**Kick-off: strain wave gear unit for robot joints, ratio 100**

Builders of small robots and handling machines want a ready-to-mount reducer from our catalogue, with ordinary screws and no grease work of their own. We plan 5,000 a year at a works cost near €250, bought parts included.

**Duty.** The output must give 66 N m rated, 152 N m at every start and stop, and 279 N m momentarily in an emergency. The input averages 3,500 r/min from a 1.27 N m servo. The driven link puts 1,500 N of radial load and 156 N m of tilting moment on the output together. Backlash may not exceed one arc minute.

**What it meets**
- Motor: 16 mm k6 shaft with a DIN 6885 key, 5 x 5, and a screw in its end. The customer's puller uses four M4 screws on 31 mm, at 45° to the key.
- Motor adapter: flat face with a centring recess of 64.5 mm, 4 mm deep.
- Host: the body passes through an 82 mm H7 bore. On a 94 mm circle, six M6 screws pass through the unit and six M5 screws thread into it, alternating.
- Driven link: eight M8 screws on 42 mm, centred on 20 mm.

**Room and mass.** No more than 120 mm across and 55 mm long overall, and no more than 1.7 kg, because the arm carries it.

**Surroundings.** Indoors, in any attitude, above finished goods. Grease must stay inside. The motor adapter closes the input side.

**Our shop.** We are precision turners and gear cutters. Our hobs cut involute teeth only, and we have no shot-peening plant, so nothing may depend on peening.

---

## What the ratings ask for

The servo offers 1.27 × 100 = 127 N m before losses, so 66 N m needs an efficiency of only 52%. An oval wave generator flexes the toothed cup twice a turn: 2 × 3,500 = 7,000 times a minute, or ten million times a day. Rated and start-stop torque are therefore endurance cases. The 279 N m is a strength case.

## Getting everything through an 82 mm bore

| Choice | Taken | Alternative, and why it loses |
|---|---|---|
| Flexible gear | Cup, screwed through its floor | A hat with an outward flange needs M6 heads outside its 56.2 mm barrel: 56.2 + 2 × 10 = 76.2 mm. Only 2.9 mm a side remains for an output bearing round them. |
| Output bearing | One row of crossed rollers, 14 mm wide outside | Two 55 x 72 x 9 ball bearings side by side each take 156/0.009 = 17 kN, against about 9 kN static. Spreading them to 17 mm centres makes the unit about 58 mm long. |
| Bearing outer ring | Two halves | A one-piece ring needs a filling hole and plug through its raceway. |
| Cam drive | Key straight into the cam | A floating coupling forgives a crooked motor but adds pieces. The cost aim decides. |

The fixed toothed ring is also the housing. Its 107 mm flange reaches just beyond the M6 heads, which span 94 + 10 = 104 mm. The body behind it is 80 mm across.

## Two teeth a turn

The cup has 200 teeth and the ring 202, so the output falls back two teeth per input turn: 200/2 = 100, reversed. At module 0.29 the pitch diameters are 58.0 and 58.58 mm, and the cam must lift the cup by half their difference, 0.29 mm.

Double-arc flanks would share load well, but our hobs cut involutes. The cup gets 20.4° flanks and short teeth. The ring is broached, so its flanks can end in a 0.5 mm arc that eases entering tips past.

The cup cones as it bends, lifting more at its open end. Its tooth gaps therefore sink by 0.05 mm toward that end, and its tips fall by 0.08 mm toward the back. The ring's teeth are 0.01 mm thicker than half a pitch to remove backlash. Cams are sorted in 0.005 mm steps to suit bearing and gears.

## A cup meant to last without peening

The rim beneath the teeth is 0.93 mm thick at the open end and 0.98 mm from mid width back. Bending it oval costs E·(t/2)·3w/R² = 210,000 × 0.466 × 3 × 0.32/28.27² = 118 MPa, before notch effect and torque. I estimate 537 MPa equivalent at the tooth roots at 152 N m, against about 600 MPa endurance. That must be tested.

The barrel is 0.3 mm thick. The floor tapers from 0.5 mm at the boss to 0.25 mm at 51 mm diameter, where it must bend. There the emergency torque gives 279,000/(2π × 25.5² × 0.25) = 273 MPa of shear.

## Getting the torque out

Eight M6 screws clamp the cup's boss to the output ring. At 17 kN each they hold 8 × 17,000 × 0.15 × 0.015 = 306 N m by friction, if the faces are degreased. Eight 3 mm dowels back them up. Alone, they would see 279,000/(14 × 8 × 7.07) = 352 MPa, which calls for pins of ISO 2338 size, but hardened to ISO 8734.

At the flange, six class 8.8 M6 screws at about 9 kN hold 6 × 9,000 × 0.15 × 0.047 = 381 N m.

## Holding the link on thirty rollers

Rollers of 5 x 4.8 mm alternate at right angles on a 59 mm circle. Tilting puts 156/(0.0295 × 0.707 × 7.5) = 1.0 kN on the worst roller, and the radial load adds 1,500/(0.707 × 7.5) = 0.28 kN. On 3.58 mm of inner raceway that is about 2.3 GPa, against the usual static limit of 4 GPa.

Twelve M3 screws hold the bearing to the housing. At that joint the moment is 156 + 1.5 × 7 = 166.5 N m, so the worst screw takes 4 × 166.5/(12 × 0.074) = 750 N, against about 3.3 kN of preload.

## The wave generator

The stock flexible bearing, 45.2 x 61.3 x 9, is too large. With the same rim and teeth, the ring's roots would lie at a radius of about 32.4 mm, outside the adapter pilot's 32.25 mm. I order one of 40.2 x 55.6 x 9, complete with 23 balls and cage.

The cam's two diameters are 40.80 and 39.64 mm. Without a floating coupling, the motor must run true to the teeth, so the 64.5 mm pilot is ground with the ring held by its teeth.

## Materials and processes

| Piece | Material | Process, and what it asks |
|---|---|---|
| Circular spline | 42CrMo4, 30 HRC | Forged, turned, broached, ground; the throat clears the broach |
| Flexspline | 42CrMo4, 38 HRC | Forged, bored, drilled, thinned on a plug, hobbed |
| Cam | C45 | Turned; oval and bore milled in one set-up |
| Clamp ring | C45 | Turned, drilled |
| Output ring | 100Cr6 | Forged, turned; raceway induction hardened, threads left tough |
| Front outer ring | 100Cr6 | Turned from tube; raceway induction hardened |
| Rear outer ring | 100Cr6 | Turned from tube, hardened through; no threads |
| Roller spacer | PA6 | Moulded; 150,000 a year pay for the mould |

The volume also pays for forging dies, which save turning. Both gears are cut from steel already quenched and tempered, so no later heat treatment distorts their teeth. Races, balls, cage, rollers, seals, screws and dowels are bought.

## Grease in, cables outside

A 55 x 63 x 5 lip seal runs on the output ring. O-rings close the adapter face, the housing joint and the bearing's split. A shallow groove in the output face takes the customer's O-ring under the link. The motor shaft fills the bore, so cables pass outside.

## Assembly and service

1. Lay the output ring in the rear outer ring; grease and load rollers and spacers.
2. Add the O-ring and front outer ring; tighten four joining screws.
3. Press in lip seal and dowels.
4. Fit the cup, clamp ring and M6 screws through the open cup.
5. Lower the circular spline, with its O-ring, over the cup; tighten the twelve M3 screws.
6. Press the cam into the wave bearing, grease, and push both in from the motor side.
7. Add the flange O-ring.

The cam ends 1.5 mm short of the M6 heads. The clamp ring closes the centre, so the customer draws the wave generator out, screws it to the motor shaft and pushes both back in. The puller's M4 threads let it come off the motor shaft. Cup and output ring are reamed together and must be replaced as a pair.

## Check against the brief

| Target | Verdict |
|---|---|
| Ratio 100 | Met, reversed |
| 66 and 152 N m, 3,500 r/min | To be tested: cup and wave bearing life |
| 279 N m | To be tested; the cup screws have only 10% in hand, on an assumed friction of 0.15 that must be measured |
| 1,500 N with 156 N m | To be tested: rollers (2.3 GPa) and bearing screws (750 N) have margin, but only 1.4 mm of wall lies between the inner raceway's relief and the ends of the M8 threads |
| 1.27 N m servo | To be tested; 52% efficiency is enough at 66 N m, but 152 N m takes over 1.52 N m, so the buyer must confirm the servo's peak torque |
| Backlash, 1 arc minute | To be tested |
| 120 x 55 mm | Met: 107 x 46.5 mm |
| 1.7 kg | Met: 1.46 kg |
| Motor, adapter, host and link sizes | Met: 16 H7 bore with 5 mm keyway, 64.5 h6 pilot 3.5 mm high, 82 h7 seat, 20 H7 centre, screw circles of 31, 94 and 42 mm; but the wave generator must come out to be screwed to the motor shaft |
| No grease work for the customer | Open: he handles the greased wave generator and may wipe grease off; a trial must show that none need be added, and the buyer be asked about the handling |
| Grease-tight in any attitude | To be tested |
| €250 | Not costed; pieces and labour must be priced before release; the keyed cam, ring as housing, involute hob and forgings serve it |

The weak spots stay open. I estimate that the tooth roots stand 279 N m for some 200,000 flexings, about half an hour at average speed over the unit's whole life; how long emergencies last in all is a question for the buyer. Entering tips clear by only about 0.02 mm; if they touch under load, the cup's teeth must be shortened. Matched sets take labour, and the wave bearing is made to order.

design.py (build123d, millimetres) builds the pieces and their assembly, and ends with product, the parts list, where each made piece names the folder of its shop programs. Its other words: bodies: what moves as one, the first standing still; joins: how the copies of a body hold; joints: a tree, each at 0 in the pose drawn; flexible: thin and springy; couples: gears, screws, belts and cables; order: each copy with the way it comes from, and how far; show: about six seconds of the product at work; stands: false if it is held, hung or bolted down; mounted: what a wall, door or bench holds; bends: pressed aside as the other moves; part_of: the larger machine; carries: the load of its use; yearly: how many are made in a year; spec: the ratings, loads, sizes and flows of such a product; tolerances: datums, sizes and fits that matter, by piece.

FILE: design.py
"""Size 25 cup-type strain wave gear unit, ratio 100, with a crossed roller output bearing.

The motor's key turns the oval cam. Through the wave bearing the cam presses the toothed rim of the cup into the
circular spline at both ends of its long axis. The cup has two teeth fewer, and so falls back two teeth a turn;
screws and dowels pass its torque to the output ring.
"""
from math import atan, cos, degrees, pi, radians, sin, sqrt, tan

from build123d import *


# Every piece has its axis on z, which points from the motor to the load; its x points the way of the keyway.
NICK, EDGE, LEAD = 0.2, 0.3, 0.5  # chamfers: thin edges, plain edges, lead-ins
ROOT = 0.5  # radius of inside corners that are quenched
SLIP = 0.03  # play of a locating spigot

# Gear teeth
MODULE = 0.29  # on the working pitch circles
CUP_TEETH = 200
RING_TEETH = CUP_TEETH + 2
RATIO = CUP_TEETH / (CUP_TEETH - RING_TEETH)
PRESSURE_ANGLE = 20.4
CUP_ADDENDUM, RING_ADDENDUM, RING_DEDENDUM = 0.6 * MODULE, 0.5 * MODULE, 0.9 * MODULE
CUP_DEDENDUM = 0.75 * MODULE  # shallow, with a wide root: it clears the ring's tips and leaves the rim its thickness
TOOTH_WIDTH, RING_WIDTH = 9, 11  # the cup's teeth end with the race that backs them
CUP_PITCH_R = MODULE * CUP_TEETH / 2
RING_PITCH_R = MODULE * RING_TEETH / 2
CUP_TIP_R = CUP_PITCH_R + CUP_ADDENDUM
RING_TIP_R = RING_PITCH_R - RING_ADDENDUM
DEFLECTION = RING_PITCH_R - CUP_PITCH_R  # over the balls; the cup cones, from 0.32 at its open end to 0.22 behind the teeth
MID_TOOTH = TOOTH_WIDTH / 2
MOUTH_RELIEF = 0.05  # from mid width the cup's gaps sink toward the open end by what the coning lifts it, so the flanks bear along a line
TIP_RELIEF = 0.08  # from mid width the cup's tips fall toward the back, where it is lifted less
RING_THICKENING = 0.01  # of the ring's teeth over half a pitch: no backlash at mid width
TIP_ARC_R, TIP_ARC_H = 0.5, 0.18  # the ring's flanks end in an arc, so that entering tips clear by 0.02, twice the wind-up at peak torque

# Circular spline: z = 0 is the flange face
FLANGE_D, FLANGE_T = 107, 11
PILOT_D, PILOT_H = 64.5, 3.5  # h6, ground true to the teeth; centres the motor adapter, and so the cam
SEAT_D, SEAT_L = 82, 4.5  # h7, centres the unit in its host
BODY_D = 80
SKIRT_END = 24.5
SPIGOT_D, SPIGOT_L = 65, 2  # centres the output bearing
GREASE_D, GREASE_END = 66, 19  # grease room round the cup
THROAT_D = 60
MOUNT_PCD, MOUNT_COUNT = 94, 6
MOUNT_HOLE, MOUNT_THREAD = 6.4, 5  # ISO 273 fine clearance for M6, alternating with M5 threads
MOUNT_STAGGER = 180 / MOUNT_COUNT
FLANGE_GROOVE = (74.5, 80.5, 1.5)  # inside, outside, depth
FLANGE_O_RING = (74, 2)  # bore, cord; the motor adapter squeezes it by a quarter

# Flexspline: z = 0 is the open end
CUP_BORE = 55.6  # the rim beneath the teeth is 1 thick: it carries the hoop force of the torque, which gathers at the open end
CUP_L, CUP_WALL, CUP_CORNER = 31.5, 0.3, 1.5
# The diaphragm is thick where the torque shears it most and thin where it must bend: 125 MPa from the wave, 275 with 152 N m
DIAPHRAGM_ROOT_T, DIAPHRAGM_T, DIAPHRAGM_THIN_D = 0.5, 0.25, 51
RIM_RUNOUT = 2
BOSS_D, BOSS_T, BOSS_FILLET = 38, 3, 1.5
CUP_FLOOR = CUP_L - BOSS_T
CENTRE_BORE = 20  # H7, centres cup and load
CUP_SCREW_PCD, CUP_SCREW_COUNT, CUP_SCREW_HOLE = 30, 8, 6.4
CUP_SCREW = (6, 16)  # thread, length; at 17 kN each they hold 306 N m by friction on the degreased boss
DOWEL_PCD, DOWEL_COUNT, DOWEL_D, DOWEL_L = 28, 8, 3, 10  # they would bear the peak torque alone, at 350 MPa of shear
DOWEL_DEPTH, DOWEL_DRILL = 5.5, 2.8  # the press stops them so deep in the output ring
DOWEL_SEAT = DOWEL_D - 0.02  # tight; reamed through the finished output ring and its own cup in one pass, and the cup then opened to H7
STAGGER = 180 / CUP_SCREW_COUNT  # dowels and load threads lie between the cup screws

# Clamp ring: z = 0 bears on the cup's boss
CLAMP_D, CLAMP_T, CLAMP_BORE, CLAMP_SPIGOT_L = 41, 4, 14, 6
CLAMP_FLOOR = 3  # the bore ends here, so that the spigot shuts the grease in
CLAMP_ROUND = (CLAMP_D - BOSS_D) / 2  # keeps the edge off the diaphragm
CLOCK_HOLE, CLOCK_DEPTH = 3.2, 2  # the dowels' ends clock the ring

# Cam: z = 0 is its face
WAVE_BORE, PRESS = 40.2, 0.02  # bore of the wave bearing, and its interference on the cam
CAM_D = WAVE_BORE + PRESS
CAM_BORE, KEY_W, KEY_DEPTH = 16, 5, 2.3  # H7 for a 16 k6 motor shaft; keyway JS9 for its DIN 6885 key 5 x 5
CAM_HOLE_PCD, CAM_HOLE_COUNT, CAM_HOLE_START, CAM_THREAD = 31, 4, 45, 4
SHOULDER_D, SHOULDER_T = 49, 1.5  # stops the inner race and backs the cage
HUB_D, CAM_L = 25, 17
OVAL_STEP = 15  # degrees between the stations of an oval

# Wave bearing: z = 0 is the plane of the balls
BALL_D, BALL_COUNT, BALL_PCD, BALL_START = 5.5, 23, 48, 180
BALL_SETBACK, OUTER_RACE_SETBACK = 2.8, 0.5  # behind the cam's face
TRACK_R, TRACK_DEPTH = 0.52 * BALL_D, 0.3
INNER_RACE_W = 9
OUTER_RACE_W = TOOTH_WIDTH - OUTER_RACE_SETBACK
RADIAL_PLAY = PRESS  # as delivered; the cam stretches the inner race and takes it up
INNER_RACE_D = BALL_PCD - BALL_D + 2 * TRACK_DEPTH - RADIAL_PLAY
OUTER_RACE_BORE = BALL_PCD + BALL_D - 2 * TRACK_DEPTH
CAGE_BORE, CAGE_D = 44.4, 51.6
CAGE_PRONG, CAGE_BACK = 0.8, 5.8  # before and behind the balls' centres; the prongs end where they still pass between the balls
POCKET_W = 5.75

# Crossed roller bearing: z = 0 is the plane of the rollers
ROLLER_D, ROLLER_L, ROLLER_COUNT, ROLLER_PCD = 5, 4.8, 30, 59
ROLLER_STEP = 360 / ROLLER_COUNT
RING_GAP, RELIEF_W = 1, 1  # between the rings; grinding relief in the root of the V
PRELOAD = 0.003  # the closed raceway is so much narrower than its rollers, which are picked from grades of 0.001 after gauging it
VEE = (ROLLER_D - PRELOAD) / sqrt(2)  # half the diagonal of the square raceway
CASE_DEPTH = 1  # of the raceways in the two tapped rings after grinding, on a core of 30 HRC; the rear half is hard through
VEE_MOUTH = VEE - RING_GAP / 2
INNER_ROOT_R, OUTER_ROOT_R = ROLLER_PCD / 2 - VEE, ROLLER_PCD / 2 + VEE
OUTPUT_R, OUTER_BORE_R = (ROLLER_PCD - RING_GAP) / 2, (ROLLER_PCD + RING_GAP) / 2
HALF_T = 7  # from the rollers to each face of the outer ring
SPLIT_PILOT_D, SPLIT_Z, SPLIT_PLAY = 69.2, 2.5, 0.01  # the rear half's spigot sits in the front half, each ground with its raceway
NOSE_GAP = 0.1  # at the root of the V, so that the halves close under the screws
RECESS_FLOOR = SPIGOT_L + EDGE - HALF_T
COLLAR_D, COLLAR_H = 67, 4
SEAL_BORE, SEAL_D, SEAL_W = 55, 63, 5  # radial shaft seal in an H8 seat
SEAL_WALL, SEAL_GRIP = 1.2, 0.1  # lip and rubber rim each press by SEAL_GRIP
SEAL_LEAD = 1.2  # length of the cone that opens the lip
SEAL_FLOOR = HALF_T + COLLAR_H - SEAL_W
OUTPUT_FRONT, OUTPUT_STEP, OUTPUT_FACE = -5, 5.5, 11.5
CUP_SEAT, CUP_SEAT_D = -3.5, 51
LOAD_PCD, LOAD_COUNT, LOAD_THREAD = 42, 8, 8  # the output flange's M8 threads
LOAD_TAP_DEPTH, LOAD_DRILL, LOAD_DRILL_DEPTH = 10, 6.75, 12
OUTPUT_GROOVE = (51, 53.2, 0.6)  # for an O-ring 51 x 0.8 under the driven link
SCREW_PCD, SCREW_HOLE = 74, 3.4
BEARING_SCREW, BEARING_SCREW_COUNT = (3, 20), 12
JOINING_SCREW, JOINING_SCREW_COUNT, JOINING_START = (3, 12), 4, 75
SKIRT_TAP_DEPTH, SKIRT_DRILL, SKIRT_DRILL_DEPTH = 7.5, 2.5, 9
BODY_GROOVE, BODY_O_RING = (67, SPLIT_PILOT_D, 0.6), (67, 0.8)
SPACER_D, SPACER_L, SPACER_WEB, SADDLE_R = 4.2, 2.8, 1.08, 2.6  # bedded on its rollers it leaves 0.05 of play, 1.6 in all: too little for one to turn over
DRAFT = 1  # degrees, on the spacers

CAP_HEADS = {3: (5.5, 2.5, 1.65), 6: (10, 5, 3.3)}  # ISO 4762: head diameter, key, socket depth

# Stations along the axis, from the flange face
FRONT_Z = -PILOT_H
TEETH_END_Z = FRONT_Z + RING_WIDTH
BALL_Z = FRONT_Z + BALL_SETBACK
BOSS_Z = FRONT_Z + CUP_FLOOR
ROLLER_Z = SKIRT_END + HALF_T
OUTPUT_Z = ROLLER_Z + OUTPUT_FACE
AXIS_HEIGHT = FLANGE_D / 2


def half_section(corners):
    """The sketch of a turned piece through corners (r, z); a third number chamfers that corner, or rounds it if negative."""
    with BuildSketch(Plane.XZ) as half:
        with BuildLine():
            Polyline(*[corner[:2] for corner in corners], close=True)
        make_face()
        for r, z, size in sorted((c for c in corners if len(c) == 3), key=lambda c: abs(c[2])):
            vertex = half.vertices().sort_by_distance((r, z))[0]
            if size > 0:
                chamfer(vertex, size)
            else:
                fillet(vertex, -size)
    return half.sketch


def groove_section(groove, face_z, way):
    """The sketch of an O-ring groove in the face at face_z, sunk along way (+1 or -1)."""
    inside, outside, depth = groove
    floor = face_z + way * depth
    return half_section([(inside / 2, face_z), (outside / 2, face_z), (outside / 2, floor), (inside / 2, floor)])


def cup_flank(r):
    """The point at radius r on one flank of the cup's gap that lies on x. With so many teeth an involute is all but straight."""
    angle = (pi * MODULE / 4 + (r - CUP_PITCH_R) * tan(radians(PRESSURE_ANGLE))) / CUP_PITCH_R
    return r * cos(angle), r * sin(angle)


def ring_flank():
    """One flank of the ring's gap that lies on x: three points of its tip arc, from just inside the bore, and the corner of its root."""
    slope, arc_end = radians(PRESSURE_ANGLE), RING_TIP_R + TIP_ARC_H
    points = []
    for r in (RING_TIP_R - MODULE / 20, RING_TIP_R + TIP_ARC_H / 2, arc_end, RING_PITCH_R + RING_DEDENDUM):
        half = pi * MODULE / 4 - RING_THICKENING / 2 - (max(r, arc_end) - RING_PITCH_R) * tan(slope)
        if r < arc_end:
            half += TIP_ARC_R * cos(slope) - sqrt(TIP_ARC_R**2 - (arc_end - r + TIP_ARC_R * sin(slope)) ** 2)
        points.append((r * cos(half / RING_PITCH_R), r * sin(half / RING_PITCH_R)))
    return points


def lift(angle):
    """How far the cosine oval stands outside its mean circle; the long axis runs through the keyway."""
    return DEFLECTION * cos(radians(2 * angle))


def cam_point(angle):
    r = CAM_D / 2 + lift(angle)
    return r * cos(radians(angle)), r * sin(radians(angle))


def make_circular_spline():
    tip, arc_middle, arc_end, root = ring_flank()
    with BuildSketch() as gap:
        with BuildLine():
            ThreePointArc(tip, arc_middle, arc_end)
            Line(arc_end, root)
            mirror(about=Plane.XZ)
            for x, y in (tip, root):
                Line((x, y), (x, -y))
        make_face()
    with BuildPart() as spline:
        revolve(half_section([
            (RING_TIP_R, FRONT_Z, NICK),
            (PILOT_D / 2, FRONT_Z, EDGE),
            (PILOT_D / 2, 0),
            (FLANGE_D / 2, 0, LEAD),
            (FLANGE_D / 2, FLANGE_T, LEAD),
            (SEAT_D / 2, FLANGE_T),
            (SEAT_D / 2, FLANGE_T + SEAT_L),
            (BODY_D / 2, FLANGE_T + SEAT_L + (SEAT_D - BODY_D) / 2),
            (BODY_D / 2, SKIRT_END),
            ((SPIGOT_D - SLIP) / 2, SKIRT_END),
            ((SPIGOT_D - SLIP) / 2, SKIRT_END + SPIGOT_L, EDGE),
            (THROAT_D / 2, SKIRT_END + SPIGOT_L, LEAD),
            (THROAT_D / 2, GREASE_END + (GREASE_D - THROAT_D) / 2),
            (GREASE_D / 2, GREASE_END),
            (GREASE_D / 2, TEETH_END_Z),
            (RING_TIP_R, TEETH_END_Z, LEAD),
        ]), Axis.Z)
        revolve(groove_section(FLANGE_GROOVE, 0, 1), Axis.Z, mode=Mode.SUBTRACT)
        revolve(groove_section(BODY_GROOVE, SKIRT_END, -1), Axis.Z, mode=Mode.SUBTRACT)
        with PolarLocations(MOUNT_PCD / 2, MOUNT_COUNT):
            Hole(MOUNT_HOLE / 2)
        with PolarLocations(MOUNT_PCD / 2, MOUNT_COUNT, MOUNT_STAGGER):
            Hole(MOUNT_THREAD / 2)
        with Locations((0, 0, SKIRT_END)), PolarLocations(SCREW_PCD / 2, BEARING_SCREW_COUNT):
            CounterBoreHole(SKIRT_DRILL / 2, BEARING_SCREW[0] / 2, SKIRT_TAP_DEPTH, SKIRT_DRILL_DEPTH)
        with BuildSketch(Plane.XY.offset(FRONT_Z)):  # gaps of the inside teeth
            with PolarLocations(0, RING_TEETH):
                add(gap.sketch)
        extrude(amount=RING_WIDTH, mode=Mode.SUBTRACT)
    return spline.part


def make_flexspline():
    # In the unit the cup is sprung oval; it is drawn round, as it is cut, with the outer race DEFLECTION into its rim
    root, tip = cup_flank(CUP_PITCH_R - CUP_DEDENDUM), cup_flank(CUP_PITCH_R + MODULE)
    with BuildPart() as gap:
        with BuildSketch(Plane.XY.offset(MID_TOOTH)) as section:
            Polygon((root[0], -root[1]), (tip[0], -tip[1]), tip, root, align=None)
        extrude(amount=MID_TOOTH + RIM_RUNOUT)
        extrude(section.sketch, amount=TOOTH_WIDTH, dir=(-MOUTH_RELIEF, 0, -MID_TOOTH))
    with BuildPart() as cup:
        revolve(half_section([
            (CUP_BORE / 2, 0, NICK),
            (CUP_TIP_R, 0),
            (CUP_TIP_R, MID_TOOTH),
            (CUP_TIP_R - TIP_RELIEF, TOOTH_WIDTH),
            (CUP_BORE / 2 + CUP_WALL, TOOTH_WIDTH + RIM_RUNOUT),
            (CUP_BORE / 2 + CUP_WALL, CUP_FLOOR + DIAPHRAGM_T, -CUP_CORNER - CUP_WALL),
            (DIAPHRAGM_THIN_D / 2, CUP_FLOOR + DIAPHRAGM_T),
            (BOSS_D / 2, CUP_FLOOR + DIAPHRAGM_ROOT_T, -BOSS_FILLET),
            (BOSS_D / 2, CUP_L, EDGE),
            (CENTRE_BORE / 2, CUP_L, EDGE),
            (CENTRE_BORE / 2, CUP_FLOOR, LEAD),
            (CUP_BORE / 2, CUP_FLOOR, -CUP_CORNER),
        ]), Axis.Z)
        with PolarLocations(CUP_SCREW_PCD / 2, CUP_SCREW_COUNT):
            Hole(CUP_SCREW_HOLE / 2)
        with PolarLocations(DOWEL_PCD / 2, DOWEL_COUNT, STAGGER):
            Hole(DOWEL_D / 2)
        with PolarLocations(0, CUP_TEETH, 180 / CUP_TEETH):
            add(gap.part, mode=Mode.SUBTRACT)
    return cup.part


def make_cam():
    with BuildPart() as cam:
        with BuildSketch():
            with BuildLine():
                Spline(*[cam_point(angle) for angle in range(0, 360, OVAL_STEP)], periodic=True)
            make_face()
        extrude(amount=INNER_RACE_W)
        chamfer(cam.edges().group_by(Axis.Z)[0], EDGE)
        revolve(half_section([
            (0, INNER_RACE_W),
            (SHOULDER_D / 2, INNER_RACE_W),
            (SHOULDER_D / 2, INNER_RACE_W + SHOULDER_T, EDGE),
            (HUB_D / 2, INNER_RACE_W + SHOULDER_T),
            (HUB_D / 2, CAM_L, LEAD),
            (0, CAM_L),
        ]), Axis.Z)
        Hole(CAM_BORE / 2)
        chamfer(cam.edges(Select.LAST).filter_by(GeomType.CIRCLE), EDGE)
        with BuildSketch():  # keyway
            Rectangle(CAM_BORE / 2 + KEY_DEPTH, KEY_W, align=(Align.MIN, Align.CENTER))
        extrude(amount=CAM_L, mode=Mode.SUBTRACT)
        with PolarLocations(CAM_HOLE_PCD / 2, CAM_HOLE_COUNT, CAM_HOLE_START):
            Hole(CAM_THREAD / 2)
    return cam.part


def oval_race(seat_d, land_d, front, width, front_chamfer, back_chamfer):
    """A race of the bought flexible bearing, sprung oval as it sits on the cam."""
    side = 1 if seat_d > land_d else -1
    back = front + width
    track = sqrt(TRACK_R**2 - (TRACK_R - TRACK_DEPTH) ** 2)
    with BuildPart() as race:
        for angle in range(0, 181, OVAL_STEP):
            seat, land = seat_d / 2 + lift(angle), land_d / 2 + lift(angle)
            with BuildSketch(Plane.XZ.rotated((0, 0, angle))):
                with BuildLine():
                    Polyline(
                        (land, -track), (land, front), (seat - side * front_chamfer, front), (seat, front + front_chamfer),
                        (seat, back - back_chamfer), (seat - side * back_chamfer, back), (land, back), (land, track),
                    )
                    ThreePointArc((land, track), (land + side * TRACK_DEPTH, 0), (land, -track))
                make_face()
        loft()
        mirror(about=Plane.XZ)
    return race.part


def make_inner_race():
    return oval_race(WAVE_BORE, INNER_RACE_D, -BALL_SETBACK, INNER_RACE_W, NICK, LEAD)


def make_outer_race():
    return oval_race(CUP_BORE, OUTER_RACE_BORE, OUTER_RACE_SETBACK - BALL_SETBACK, OUTER_RACE_W, NICK, LEAD)


def make_ball():
    with BuildPart() as ball:
        Sphere(BALL_D / 2)
    return ball.part


def make_ball_cage():
    """The bought bearing's crown cage. Its pockets slip over the balls, and are long radially, so that these can follow the oval; the cam's shoulder keeps it on."""
    with BuildPart() as pocket:
        with BuildSketch():
            SlotCenterToCenter(2 * DEFLECTION, POCKET_W)
            split(bisect_by=Plane.XZ)
        revolve(axis=Axis.X)
    with BuildPart() as cage:
        revolve(half_section([(CAGE_BORE / 2, -CAGE_PRONG), (CAGE_D / 2, -CAGE_PRONG), (CAGE_D / 2, CAGE_BACK, NICK), (CAGE_BORE / 2, CAGE_BACK, NICK)]), Axis.Z)
        with PolarLocations(BALL_PCD / 2, BALL_COUNT, BALL_START):
            add(pocket.part, mode=Mode.SUBTRACT)
    return cage.part


def make_clamp_ring():
    with BuildPart() as ring:
        revolve(half_section([
            (CLAMP_BORE / 2, -CLAMP_T, EDGE),
            (CLAMP_D / 2, -CLAMP_T, EDGE),
            (CLAMP_D / 2, 0, -CLAMP_ROUND),
            ((CENTRE_BORE - SLIP) / 2, 0),
            ((CENTRE_BORE - SLIP) / 2, CLAMP_SPIGOT_L, LEAD),
            (0, CLAMP_SPIGOT_L),
            (0, CLAMP_FLOOR),
            (CLAMP_BORE / 2, CLAMP_FLOOR),
        ]), Axis.Z)
        with PolarLocations(CUP_SCREW_PCD / 2, CUP_SCREW_COUNT):
            Hole(CUP_SCREW_HOLE / 2)
        with PolarLocations(DOWEL_PCD / 2, DOWEL_COUNT, STAGGER):
            Hole(CLOCK_HOLE / 2, CLOCK_DEPTH)
    return ring.part


def make_output_ring():
    with BuildPart() as ring:
        revolve(half_section([
            (CENTRE_BORE / 2, CUP_SEAT, LEAD),
            (CUP_SEAT_D / 2, CUP_SEAT),
            (CUP_SEAT_D / 2 + CUP_SEAT - OUTPUT_FRONT, OUTPUT_FRONT),
            (OUTPUT_R, OUTPUT_FRONT, EDGE),
            (OUTPUT_R, -VEE_MOUTH),
            (INNER_ROOT_R + RELIEF_W / 2, -RELIEF_W / 2),
            (INNER_ROOT_R, -RELIEF_W / 2),
            (INNER_ROOT_R, RELIEF_W / 2),
            (INNER_ROOT_R + RELIEF_W / 2, RELIEF_W / 2),
            (OUTPUT_R, VEE_MOUTH),
            (OUTPUT_R, OUTPUT_STEP, EDGE),
            (SEAL_BORE / 2, OUTPUT_STEP, -ROOT),
            (SEAL_BORE / 2, OUTPUT_FACE - SEAL_LEAD),
            (SEAL_BORE / 2 - LEAD, OUTPUT_FACE),
            (CENTRE_BORE / 2, OUTPUT_FACE, LEAD),
        ]), Axis.Z)
        revolve(groove_section(OUTPUT_GROOVE, OUTPUT_FACE, -1), Axis.Z, mode=Mode.SUBTRACT)
        with Locations((0, 0, OUTPUT_FACE)), PolarLocations(LOAD_PCD / 2, LOAD_COUNT, STAGGER):
            CounterBoreHole(LOAD_DRILL / 2, LOAD_THREAD / 2, LOAD_TAP_DEPTH, LOAD_DRILL_DEPTH)
        with PolarLocations(CUP_SCREW_PCD / 2, CUP_SCREW_COUNT):  # tapped through; the threadlocker seals them
            Hole(CUP_SCREW[0] / 2)
        with PolarLocations(DOWEL_PCD / 2, DOWEL_COUNT, STAGGER):  # reamed through, to guide drill and reamer into the cup; the dowels seal them
            Hole(DOWEL_SEAT / 2)
    return ring.part


def make_front_outer_ring():
    with BuildPart() as ring:
        revolve(half_section([
            (SPIGOT_D / 2, -HALF_T, LEAD),
            (BODY_D / 2, -HALF_T),
            (BODY_D / 2, SPLIT_Z),
            (SPLIT_PILOT_D / 2, SPLIT_Z, EDGE),
            (SPLIT_PILOT_D / 2, 0, -ROOT),
            (OUTER_ROOT_R, 0),
            (OUTER_BORE_R, -VEE_MOUTH),
            (OUTER_BORE_R, RECESS_FLOOR, EDGE),
            (SPIGOT_D / 2, RECESS_FLOOR, -ROOT),
        ]), Axis.Z)
        with PolarLocations(SCREW_PCD / 2, BEARING_SCREW_COUNT):
            Hole(SCREW_HOLE / 2)
        with PolarLocations(SCREW_PCD / 2, JOINING_SCREW_COUNT, JOINING_START):
            Hole(JOINING_SCREW[0] / 2)
    return ring.part


def make_rear_outer_ring():
    inside, _, depth = BODY_GROOVE  # the O-ring lies in a step on the spigot's nose
    with BuildPart() as ring:
        revolve(half_section([
            (OUTER_ROOT_R - NOSE_GAP, NOSE_GAP),
            (inside / 2, NOSE_GAP),
            (inside / 2, depth),
            ((SPLIT_PILOT_D - SPLIT_PLAY) / 2, depth, EDGE),
            ((SPLIT_PILOT_D - SPLIT_PLAY) / 2, SPLIT_Z, -NICK),
            (BODY_D / 2, SPLIT_Z),
            (BODY_D / 2, HALF_T, LEAD),
            (COLLAR_D / 2, HALF_T, -ROOT),
            (COLLAR_D / 2, HALF_T + COLLAR_H, EDGE),
            (SEAL_D / 2, HALF_T + COLLAR_H, LEAD),
            (SEAL_D / 2, SEAL_FLOOR, -ROOT),
            (OUTER_BORE_R, SEAL_FLOOR, EDGE),
            (OUTER_BORE_R, VEE_MOUTH),
        ]), Axis.Z)
        with PolarLocations(SCREW_PCD / 2, BEARING_SCREW_COUNT):
            Hole(SCREW_HOLE / 2)
        with PolarLocations(SCREW_PCD / 2, JOINING_SCREW_COUNT, JOINING_START):
            Hole(SCREW_HOLE / 2)
    return ring.part


def make_roller_spacer():
    """A puck with a saddle on each side, the two at right angles."""
    end_r = SPACER_D / 2 - SPACER_L / 2 * tan(radians(DRAFT))
    with BuildPart() as spacer:
        revolve(half_section([(0, -SPACER_L / 2), (end_r, -SPACER_L / 2), (SPACER_D / 2, 0), (end_r, SPACER_L / 2), (0, SPACER_L / 2)]), Axis.Z)
        with Locations((0, 0, SADDLE_R + SPACER_WEB / 2)):
            Cylinder(SADDLE_R, ROLLER_D, rotation=(0, 90, 0), mode=Mode.SUBTRACT)
        with Locations((0, 0, -SADDLE_R - SPACER_WEB / 2)):
            Cylinder(SADDLE_R, ROLLER_D, rotation=(90, 0, 0), mode=Mode.SUBTRACT)
    return spacer.part


def make_roller():
    with BuildPart() as roller:
        Cylinder(ROLLER_D / 2, ROLLER_L)
        chamfer(roller.edges().filter_by(GeomType.CIRCLE), NICK)
    return roller.part


def make_lip_seal():
    """A steel-backed rubber ring whose lip points at the grease."""
    shaft, rim = SEAL_BORE / 2, SEAL_D / 2 + SEAL_GRIP
    with BuildPart() as seal:
        revolve(half_section([
            (rim, 0, LEAD),
            (rim, SEAL_W, EDGE),
            (shaft + LEAD, SEAL_W),
            (shaft + LEAD, SEAL_W / 2),
            (shaft - SEAL_GRIP, SEAL_WALL),
            (shaft + LEAD, LEAD),
            (shaft + SEAL_WALL, LEAD),
            (shaft + SEAL_WALL, SEAL_W - SEAL_WALL),
            (rim - SEAL_WALL, SEAL_W - SEAL_WALL),
            (rim - SEAL_WALL, 0),
        ]), Axis.Z)
    return seal.part


def make_o_ring(bore, cord):
    with BuildPart() as ring:
        Torus((bore + cord) / 2, cord / 2)
    return ring.part


def make_dowel():
    with BuildPart() as dowel:
        Cylinder(DOWEL_D / 2, DOWEL_L, align=(Align.CENTER, Align.CENTER, Align.MIN))
        chamfer(dowel.edges().filter_by(GeomType.CIRCLE), EDGE)
    return dowel.part


def make_cap_screw(d, length):
    head, key, socket = CAP_HEADS[d]
    with BuildPart() as screw:
        revolve(half_section([(0, -length), (d / 2, -length, d / 10), (d / 2, 0), (head / 2, 0), (head / 2, d, d / 12), (0, d)]), Axis.Z)
        with BuildSketch(Plane.XY.offset(d)):
            RegularPolygon(key / 2, 6, major_radius=False)
        extrude(amount=-socket, mode=Mode.SUBTRACT)
    return screw.part


def at(z):
    """The place on the unit's axis, z behind the flange face, with the keyway up."""
    return Plane((0, z, AXIS_HEIGHT), x_dir=(0, 0, 1), z_dir=(0, 1, 0)).location


def around(z, pcd, count, start=0):
    return [at(z) * place for place in PolarLocations(pcd / 2, count, start)]


def ball_place(k):
    angle = BALL_START + k * 360 / BALL_COUNT
    return at(BALL_Z) * Rot(Z=angle) * Pos(X=BALL_PCD / 2 + lift(angle))


def roller_place(k):
    return at(ROLLER_Z) * Rot(Z=k * ROLLER_STEP) * Pos(X=ROLLER_PCD / 2) * Rot(Y=45 + 90 * (k % 2))


def spacer_place(k):
    """A spacer beds on the common normal of its rollers' axes, which lies inside their circle and is swivelled about the radius."""
    half = radians(ROLLER_STEP / 2)
    r, swivel = ROLLER_PCD / 2 * cos(half) / (1 + sin(half) ** 2), degrees(atan(sin(half)))
    return at(ROLLER_Z) * Rot(Z=(k + 0.5) * ROLLER_STEP) * Pos(X=r) * Rot(X=-swivel if k % 2 else swivel) * Rot(Y=90 * (k % 2) - 45) * Rot(X=90)


if __name__ == "__main__":
    ball, roller, spacer, dowel = make_ball(), make_roller(), make_roller_spacer(), make_dowel()
    bearing_screw, joining_screw, cup_screw = (make_cap_screw(*size) for size in (BEARING_SCREW, JOINING_SCREW, CUP_SCREW))
    flange_o_ring, body_o_ring = make_o_ring(*FLANGE_O_RING), make_o_ring(*BODY_O_RING)
    assembly = Compound(children=[
        at(0) * make_circular_spline(),  # Circular spline-1
        at(FRONT_Z) * make_flexspline(),  # Flexspline-1
        at(FRONT_Z) * make_cam(),  # Cam-1
        at(BALL_Z) * make_inner_race(),  # Inner race-1
        at(BALL_Z) * make_outer_race(),  # Outer race-1
        at(BALL_Z) * make_ball_cage(),  # Ball cage-1
        *[ball_place(k) * ball for k in range(BALL_COUNT)],  # Ball
        at(BOSS_Z) * make_clamp_ring(),  # Clamp ring-1
        at(ROLLER_Z) * make_output_ring(),  # Output ring-1
        at(ROLLER_Z) * make_front_outer_ring(),  # Front outer ring-1
        at(ROLLER_Z) * make_rear_outer_ring(),  # Rear outer ring-1
        *[roller_place(k) * roller for k in range(ROLLER_COUNT)],  # Roller
        *[spacer_place(k) * spacer for k in range(ROLLER_COUNT)],  # Roller spacer
        at(ROLLER_Z + SEAL_FLOOR) * make_lip_seal(),  # Lip seal-1
        at(FLANGE_GROOVE[2] - FLANGE_O_RING[1] / 2) * flange_o_ring,  # Flange O-ring-1
        at(SKIRT_END - BODY_GROOVE[2] / 2) * body_o_ring,  # Body O-ring-1
        at(ROLLER_Z + BODY_GROOVE[2] / 2) * body_o_ring,  # Body O-ring-2
        *[place * dowel for place in around(ROLLER_Z + CUP_SEAT + DOWEL_DEPTH - DOWEL_L, DOWEL_PCD, DOWEL_COUNT, STAGGER)],  # Dowel
        *[place * Rot(X=180) * cup_screw for place in around(BOSS_Z - CLAMP_T, CUP_SCREW_PCD, CUP_SCREW_COUNT)],  # Cup screw
        *[place * bearing_screw for place in around(ROLLER_Z + HALF_T, SCREW_PCD, BEARING_SCREW_COUNT)],  # Bearing screw
        *[place * joining_screw for place in around(ROLLER_Z + HALF_T, SCREW_PCD, JOINING_SCREW_COUNT, JOINING_START)],  # Joining screw
    ])


def copies(name, count):
    return [f"{name}-{k + 1}" for k in range(count)]


def hinge(name, body, z):
    return {"name": name, "type": "hinge", "on": "housing", "moves": body, "at": [0, z, AXIS_HEIGHT], "axis": LOAD_SIDE}


def put(names, side, travel):
    return {"put": names, "from": side, "travel": travel}


def into_raceway(name, k, station, nudge=0):
    """A roller or spacer slides down the open V; a spacer is then nudged along it onto its roller."""
    angle, reach = radians(station * ROLLER_STEP), 2 * HALF_T
    moves = [[nudge * cos(angle), 0, -nudge * sin(angle)], [reach * sin(angle), -reach, reach * cos(angle)]]
    return {"put": [f"{name}-{k + 1}"], "path": moves if nudge else moves[1:]}


def run(turns, seconds):
    """The motor runs on to so many turns; balls and rollers roll round between their rings."""
    angle = 360 * turns
    inner_share = (1 - BALL_D / BALL_PCD) / 2
    orbits = {"ball orbit": angle * (inner_share + (1 - inner_share) / RATIO), "roller orbit": angle / RATIO / 2}
    return {"move": {"input": angle, **orbits}, "seconds": seconds, "steady": True}


MOTOR_SIDE, LOAD_SIDE = [0, -1, 0], [0, 1, 0]
BALLS, DOWELS, CUP_SCREWS = copies("Ball", BALL_COUNT), copies("Dowel", DOWEL_COUNT), copies("Cup screw", CUP_SCREW_COUNT)
# The wave bearing is ordered to size, complete; the stock one of 45.2 x 61.3 x 9 is too large for this pilot
WAVE_BEARING = f"flexible ball bearing {WAVE_BORE} x {CUP_BORE} x {INNER_RACE_W} with cage, radial play {RADIAL_PLAY}"
BEARING_STEEL, BRIGHT = "bearing steel 100Cr6", "bright steel"  # as turned or ground, and oiled

product = {
    "name": "Strain wave gear unit, size 25, ratio 100",
    "yearly": 5000,
    "pieces": {
        "Circular spline": {"folder": "circular_spline", "material": "alloy steel 42CrMo4", "finish": BRIGHT},
        "Flexspline": {"folder": "flexspline", "material": "alloy steel 42CrMo4", "finish": BRIGHT, "flexible": True},
        "Cam": {"folder": "cam", "material": "steel C45", "finish": BRIGHT},
        "Clamp ring": {"folder": "clamp_ring", "material": "steel C45", "finish": BRIGHT},
        "Output ring": {"folder": "output_ring", "material": BEARING_STEEL, "finish": BRIGHT},  # the forge delivers it quenched and tempered to 30 HRC
        "Front outer ring": {"folder": "front_outer_ring", "material": BEARING_STEEL, "finish": BRIGHT},  # the tube is delivered likewise
        "Rear outer ring": {"folder": "rear_outer_ring", "material": BEARING_STEEL, "finish": BRIGHT},
        "Roller spacer": {"folder": "roller_spacer", "material": "PA6", "finish": "white plastic"},
        "Inner race": {"bought": WAVE_BEARING, "material": BEARING_STEEL, "finish": BRIGHT, "grams": 13},
        "Outer race": {"bought": WAVE_BEARING, "material": BEARING_STEEL, "finish": BRIGHT, "grams": 15},
        "Ball": {"bought": WAVE_BEARING, "material": BEARING_STEEL, "finish": "chrome", "grams": 0.68},
        "Ball cage": {"bought": WAVE_BEARING, "material": "PA6-GF30", "finish": "dark grey plastic", "grams": 3},
        "Roller": {"bought": f"cylindrical roller {ROLLER_D} x {ROLLER_L}, hardened and ground, graded in 0.001", "material": BEARING_STEEL, "finish": BRIGHT, "grams": 0.73},
        "Lip seal": {"bought": f"radial shaft seal {SEAL_BORE} x {SEAL_D} x {SEAL_W} NBR", "material": "rubber NBR", "finish": "black rubber", "grams": 7},
        "Flange O-ring": {"bought": "ORING {}x{}".format(*FLANGE_O_RING), "material": "rubber NBR", "finish": "black rubber"},
        "Body O-ring": {"bought": "ORING {}x{}".format(*BODY_O_RING), "material": "rubber NBR", "finish": "black rubber"},
        "Dowel": {"bought": f"ISO2338 {DOWEL_D}x{DOWEL_L}"},  # hardened, to ISO 8734
        "Cup screw": {"bought": "ISO4762 M{}x{}".format(*CUP_SCREW)},  # class 12.9, 18 N m, threadlocked
        "Bearing screw": {"bought": "ISO4762 M{}x{}".format(*BEARING_SCREW), "finish": BRIGHT},  # class 12.9, 2 N m, threadlocked
        "Joining screw": {"bought": "ISO4762 M{}x{}".format(*JOINING_SCREW), "finish": BRIGHT},  # likewise
    },
    "bodies": {
        "housing": ["Circular spline-1"],
        "wave generator": ["Cam-1", "Inner race-1"],
        "ball set": ["Ball cage-1", *BALLS],  # each ball also spins and follows the oval
        "output": ["Output ring-1", "Flexspline-1", "Outer race-1", "Clamp ring-1", *DOWELS, *CUP_SCREWS],  # the oval of cup and race travels with the cam
        "roller set": [*copies("Roller", ROLLER_COUNT), *copies("Roller spacer", ROLLER_COUNT)],  # each roller also spins
    },
    "joins": [
        ["Inner race-1", "Cam-1", "press"],
        ["Outer race-1", "Flexspline-1", "press"],  # a push fit that the sprung rim grips; the motor's bearings take the wave generator's thrust
        ["Lip seal-1", "Rear outer ring-1", "press"],
        ["Flange O-ring-1", "Circular spline-1", "press"],  # only stretched onto the inner wall of its groove until the adapter covers it
        *[[name, "Output ring-1", "press"] for name in DOWELS],
    ],
    "joints": [
        hinge("input", "wave generator", BALL_Z),
        hinge("output", "output", ROLLER_Z),
        hinge("ball orbit", "ball set", BALL_Z),  # no axis of its own: the races roll it round at 0.44 of the input
        hinge("roller orbit", "roller set", ROLLER_Z),  # no axis of its own: it rolls round at about half the output
    ],
    # The cam drives the cup through the wave bearing, and the cup's teeth mesh with the fixed circular spline
    "couples": [{"follows": "output", "drive": "input", "ratio": 1 / RATIO, "between": ["Flexspline-1", "Cam-1"]}],
    "bends": [["Flexspline-1", "Outer race-1"]],
    "tolerances": {"together": [["Flexspline", "Output ring"]]},  # the dowel holes; the two are marked hole to hole, and stay a pair
    "order": [
        {"put": ["Rear outer ring-1"]},
        put(["Output ring-1"], MOTOR_SIDE, 20),
        *[into_raceway("Roller", k, k) for k in range(0, ROLLER_COUNT, 2)],
        *[into_raceway("Roller spacer", k, k + 0.5, -1 if k % 2 else 1) for k in range(ROLLER_COUNT)],
        *[into_raceway("Roller", k, k) for k in range(1, ROLLER_COUNT, 2)],
        put(["Body O-ring-2"], MOTOR_SIDE, 10),
        put(["Front outer ring-1"], MOTOR_SIDE, 20),
        put(copies("Joining screw", JOINING_SCREW_COUNT), LOAD_SIDE, 25),
        put(["Lip seal-1"], LOAD_SIDE, 15),
        put(DOWELS, MOTOR_SIDE, 15),
        put(["Flexspline-1"], MOTOR_SIDE, 15),
        put(["Clamp ring-1"], MOTOR_SIDE, 45),
        put(CUP_SCREWS, MOTOR_SIDE, 50),
        {"group": "ring gear", "steps": [{"put": ["Circular spline-1"]}, put(["Body O-ring-1"], LOAD_SIDE, 10)]},
        put(["@ring gear"], MOTOR_SIDE, 40),
        put(copies("Bearing screw", BEARING_SCREW_COUNT), LOAD_SIDE, 30),
        {"group": "wave generator", "steps": [
            {"put": ["Inner race-1", "Outer race-1", "Ball cage-1", *BALLS]},
            put(["Cam-1"], LOAD_SIDE, 15),
        ]},
        put(["@wave generator"], MOTOR_SIDE, 25),
        put(["Flange O-ring-1"], MOTOR_SIDE, 10),
    ],
    "show": [run(2, 3), run(50, 4)],
    "carries": [{"on": ["Output ring-1"], "newtons": 1500}],  # radial load of the driven link
    "stands": False,
    "mounted": ["Circular spline-1"],
    "part_of": "robot joint",  # sold without motor, brake, encoder or cable; a screw in the motor shaft's end holds the cam
    "spec": {
        "size": [FLANGE_D, OUTPUT_Z - FRONT_Z, FLANGE_D],
        "grams": 1460,
        "mates": [["Circular spline-1", f"PCD {MOUNT_PCD}"], ["Output ring-1", f"PCD {LOAD_PCD}"], ["Cam-1", f"PCD {CAM_HOLE_PCD}"]],
        "work": [{"drive": "input", "by": "motor", "out": "output", "travel": 360 / abs(RATIO), "newtons": 66000, "rated": 1270}],  # rated torque, from a servo of 1.27 N m with a 16 shaft
        "loads": [
            {"joint": "output", "newton_metres": 279},  # momentary peak
            {"on": "Output ring-1", "newtons": 1560, "way": [0, 0, -1], "at": [0, ROLLER_Z + 100, AXIS_HEIGHT]},  # tilting moment of 156 N m
        ],
    },
}
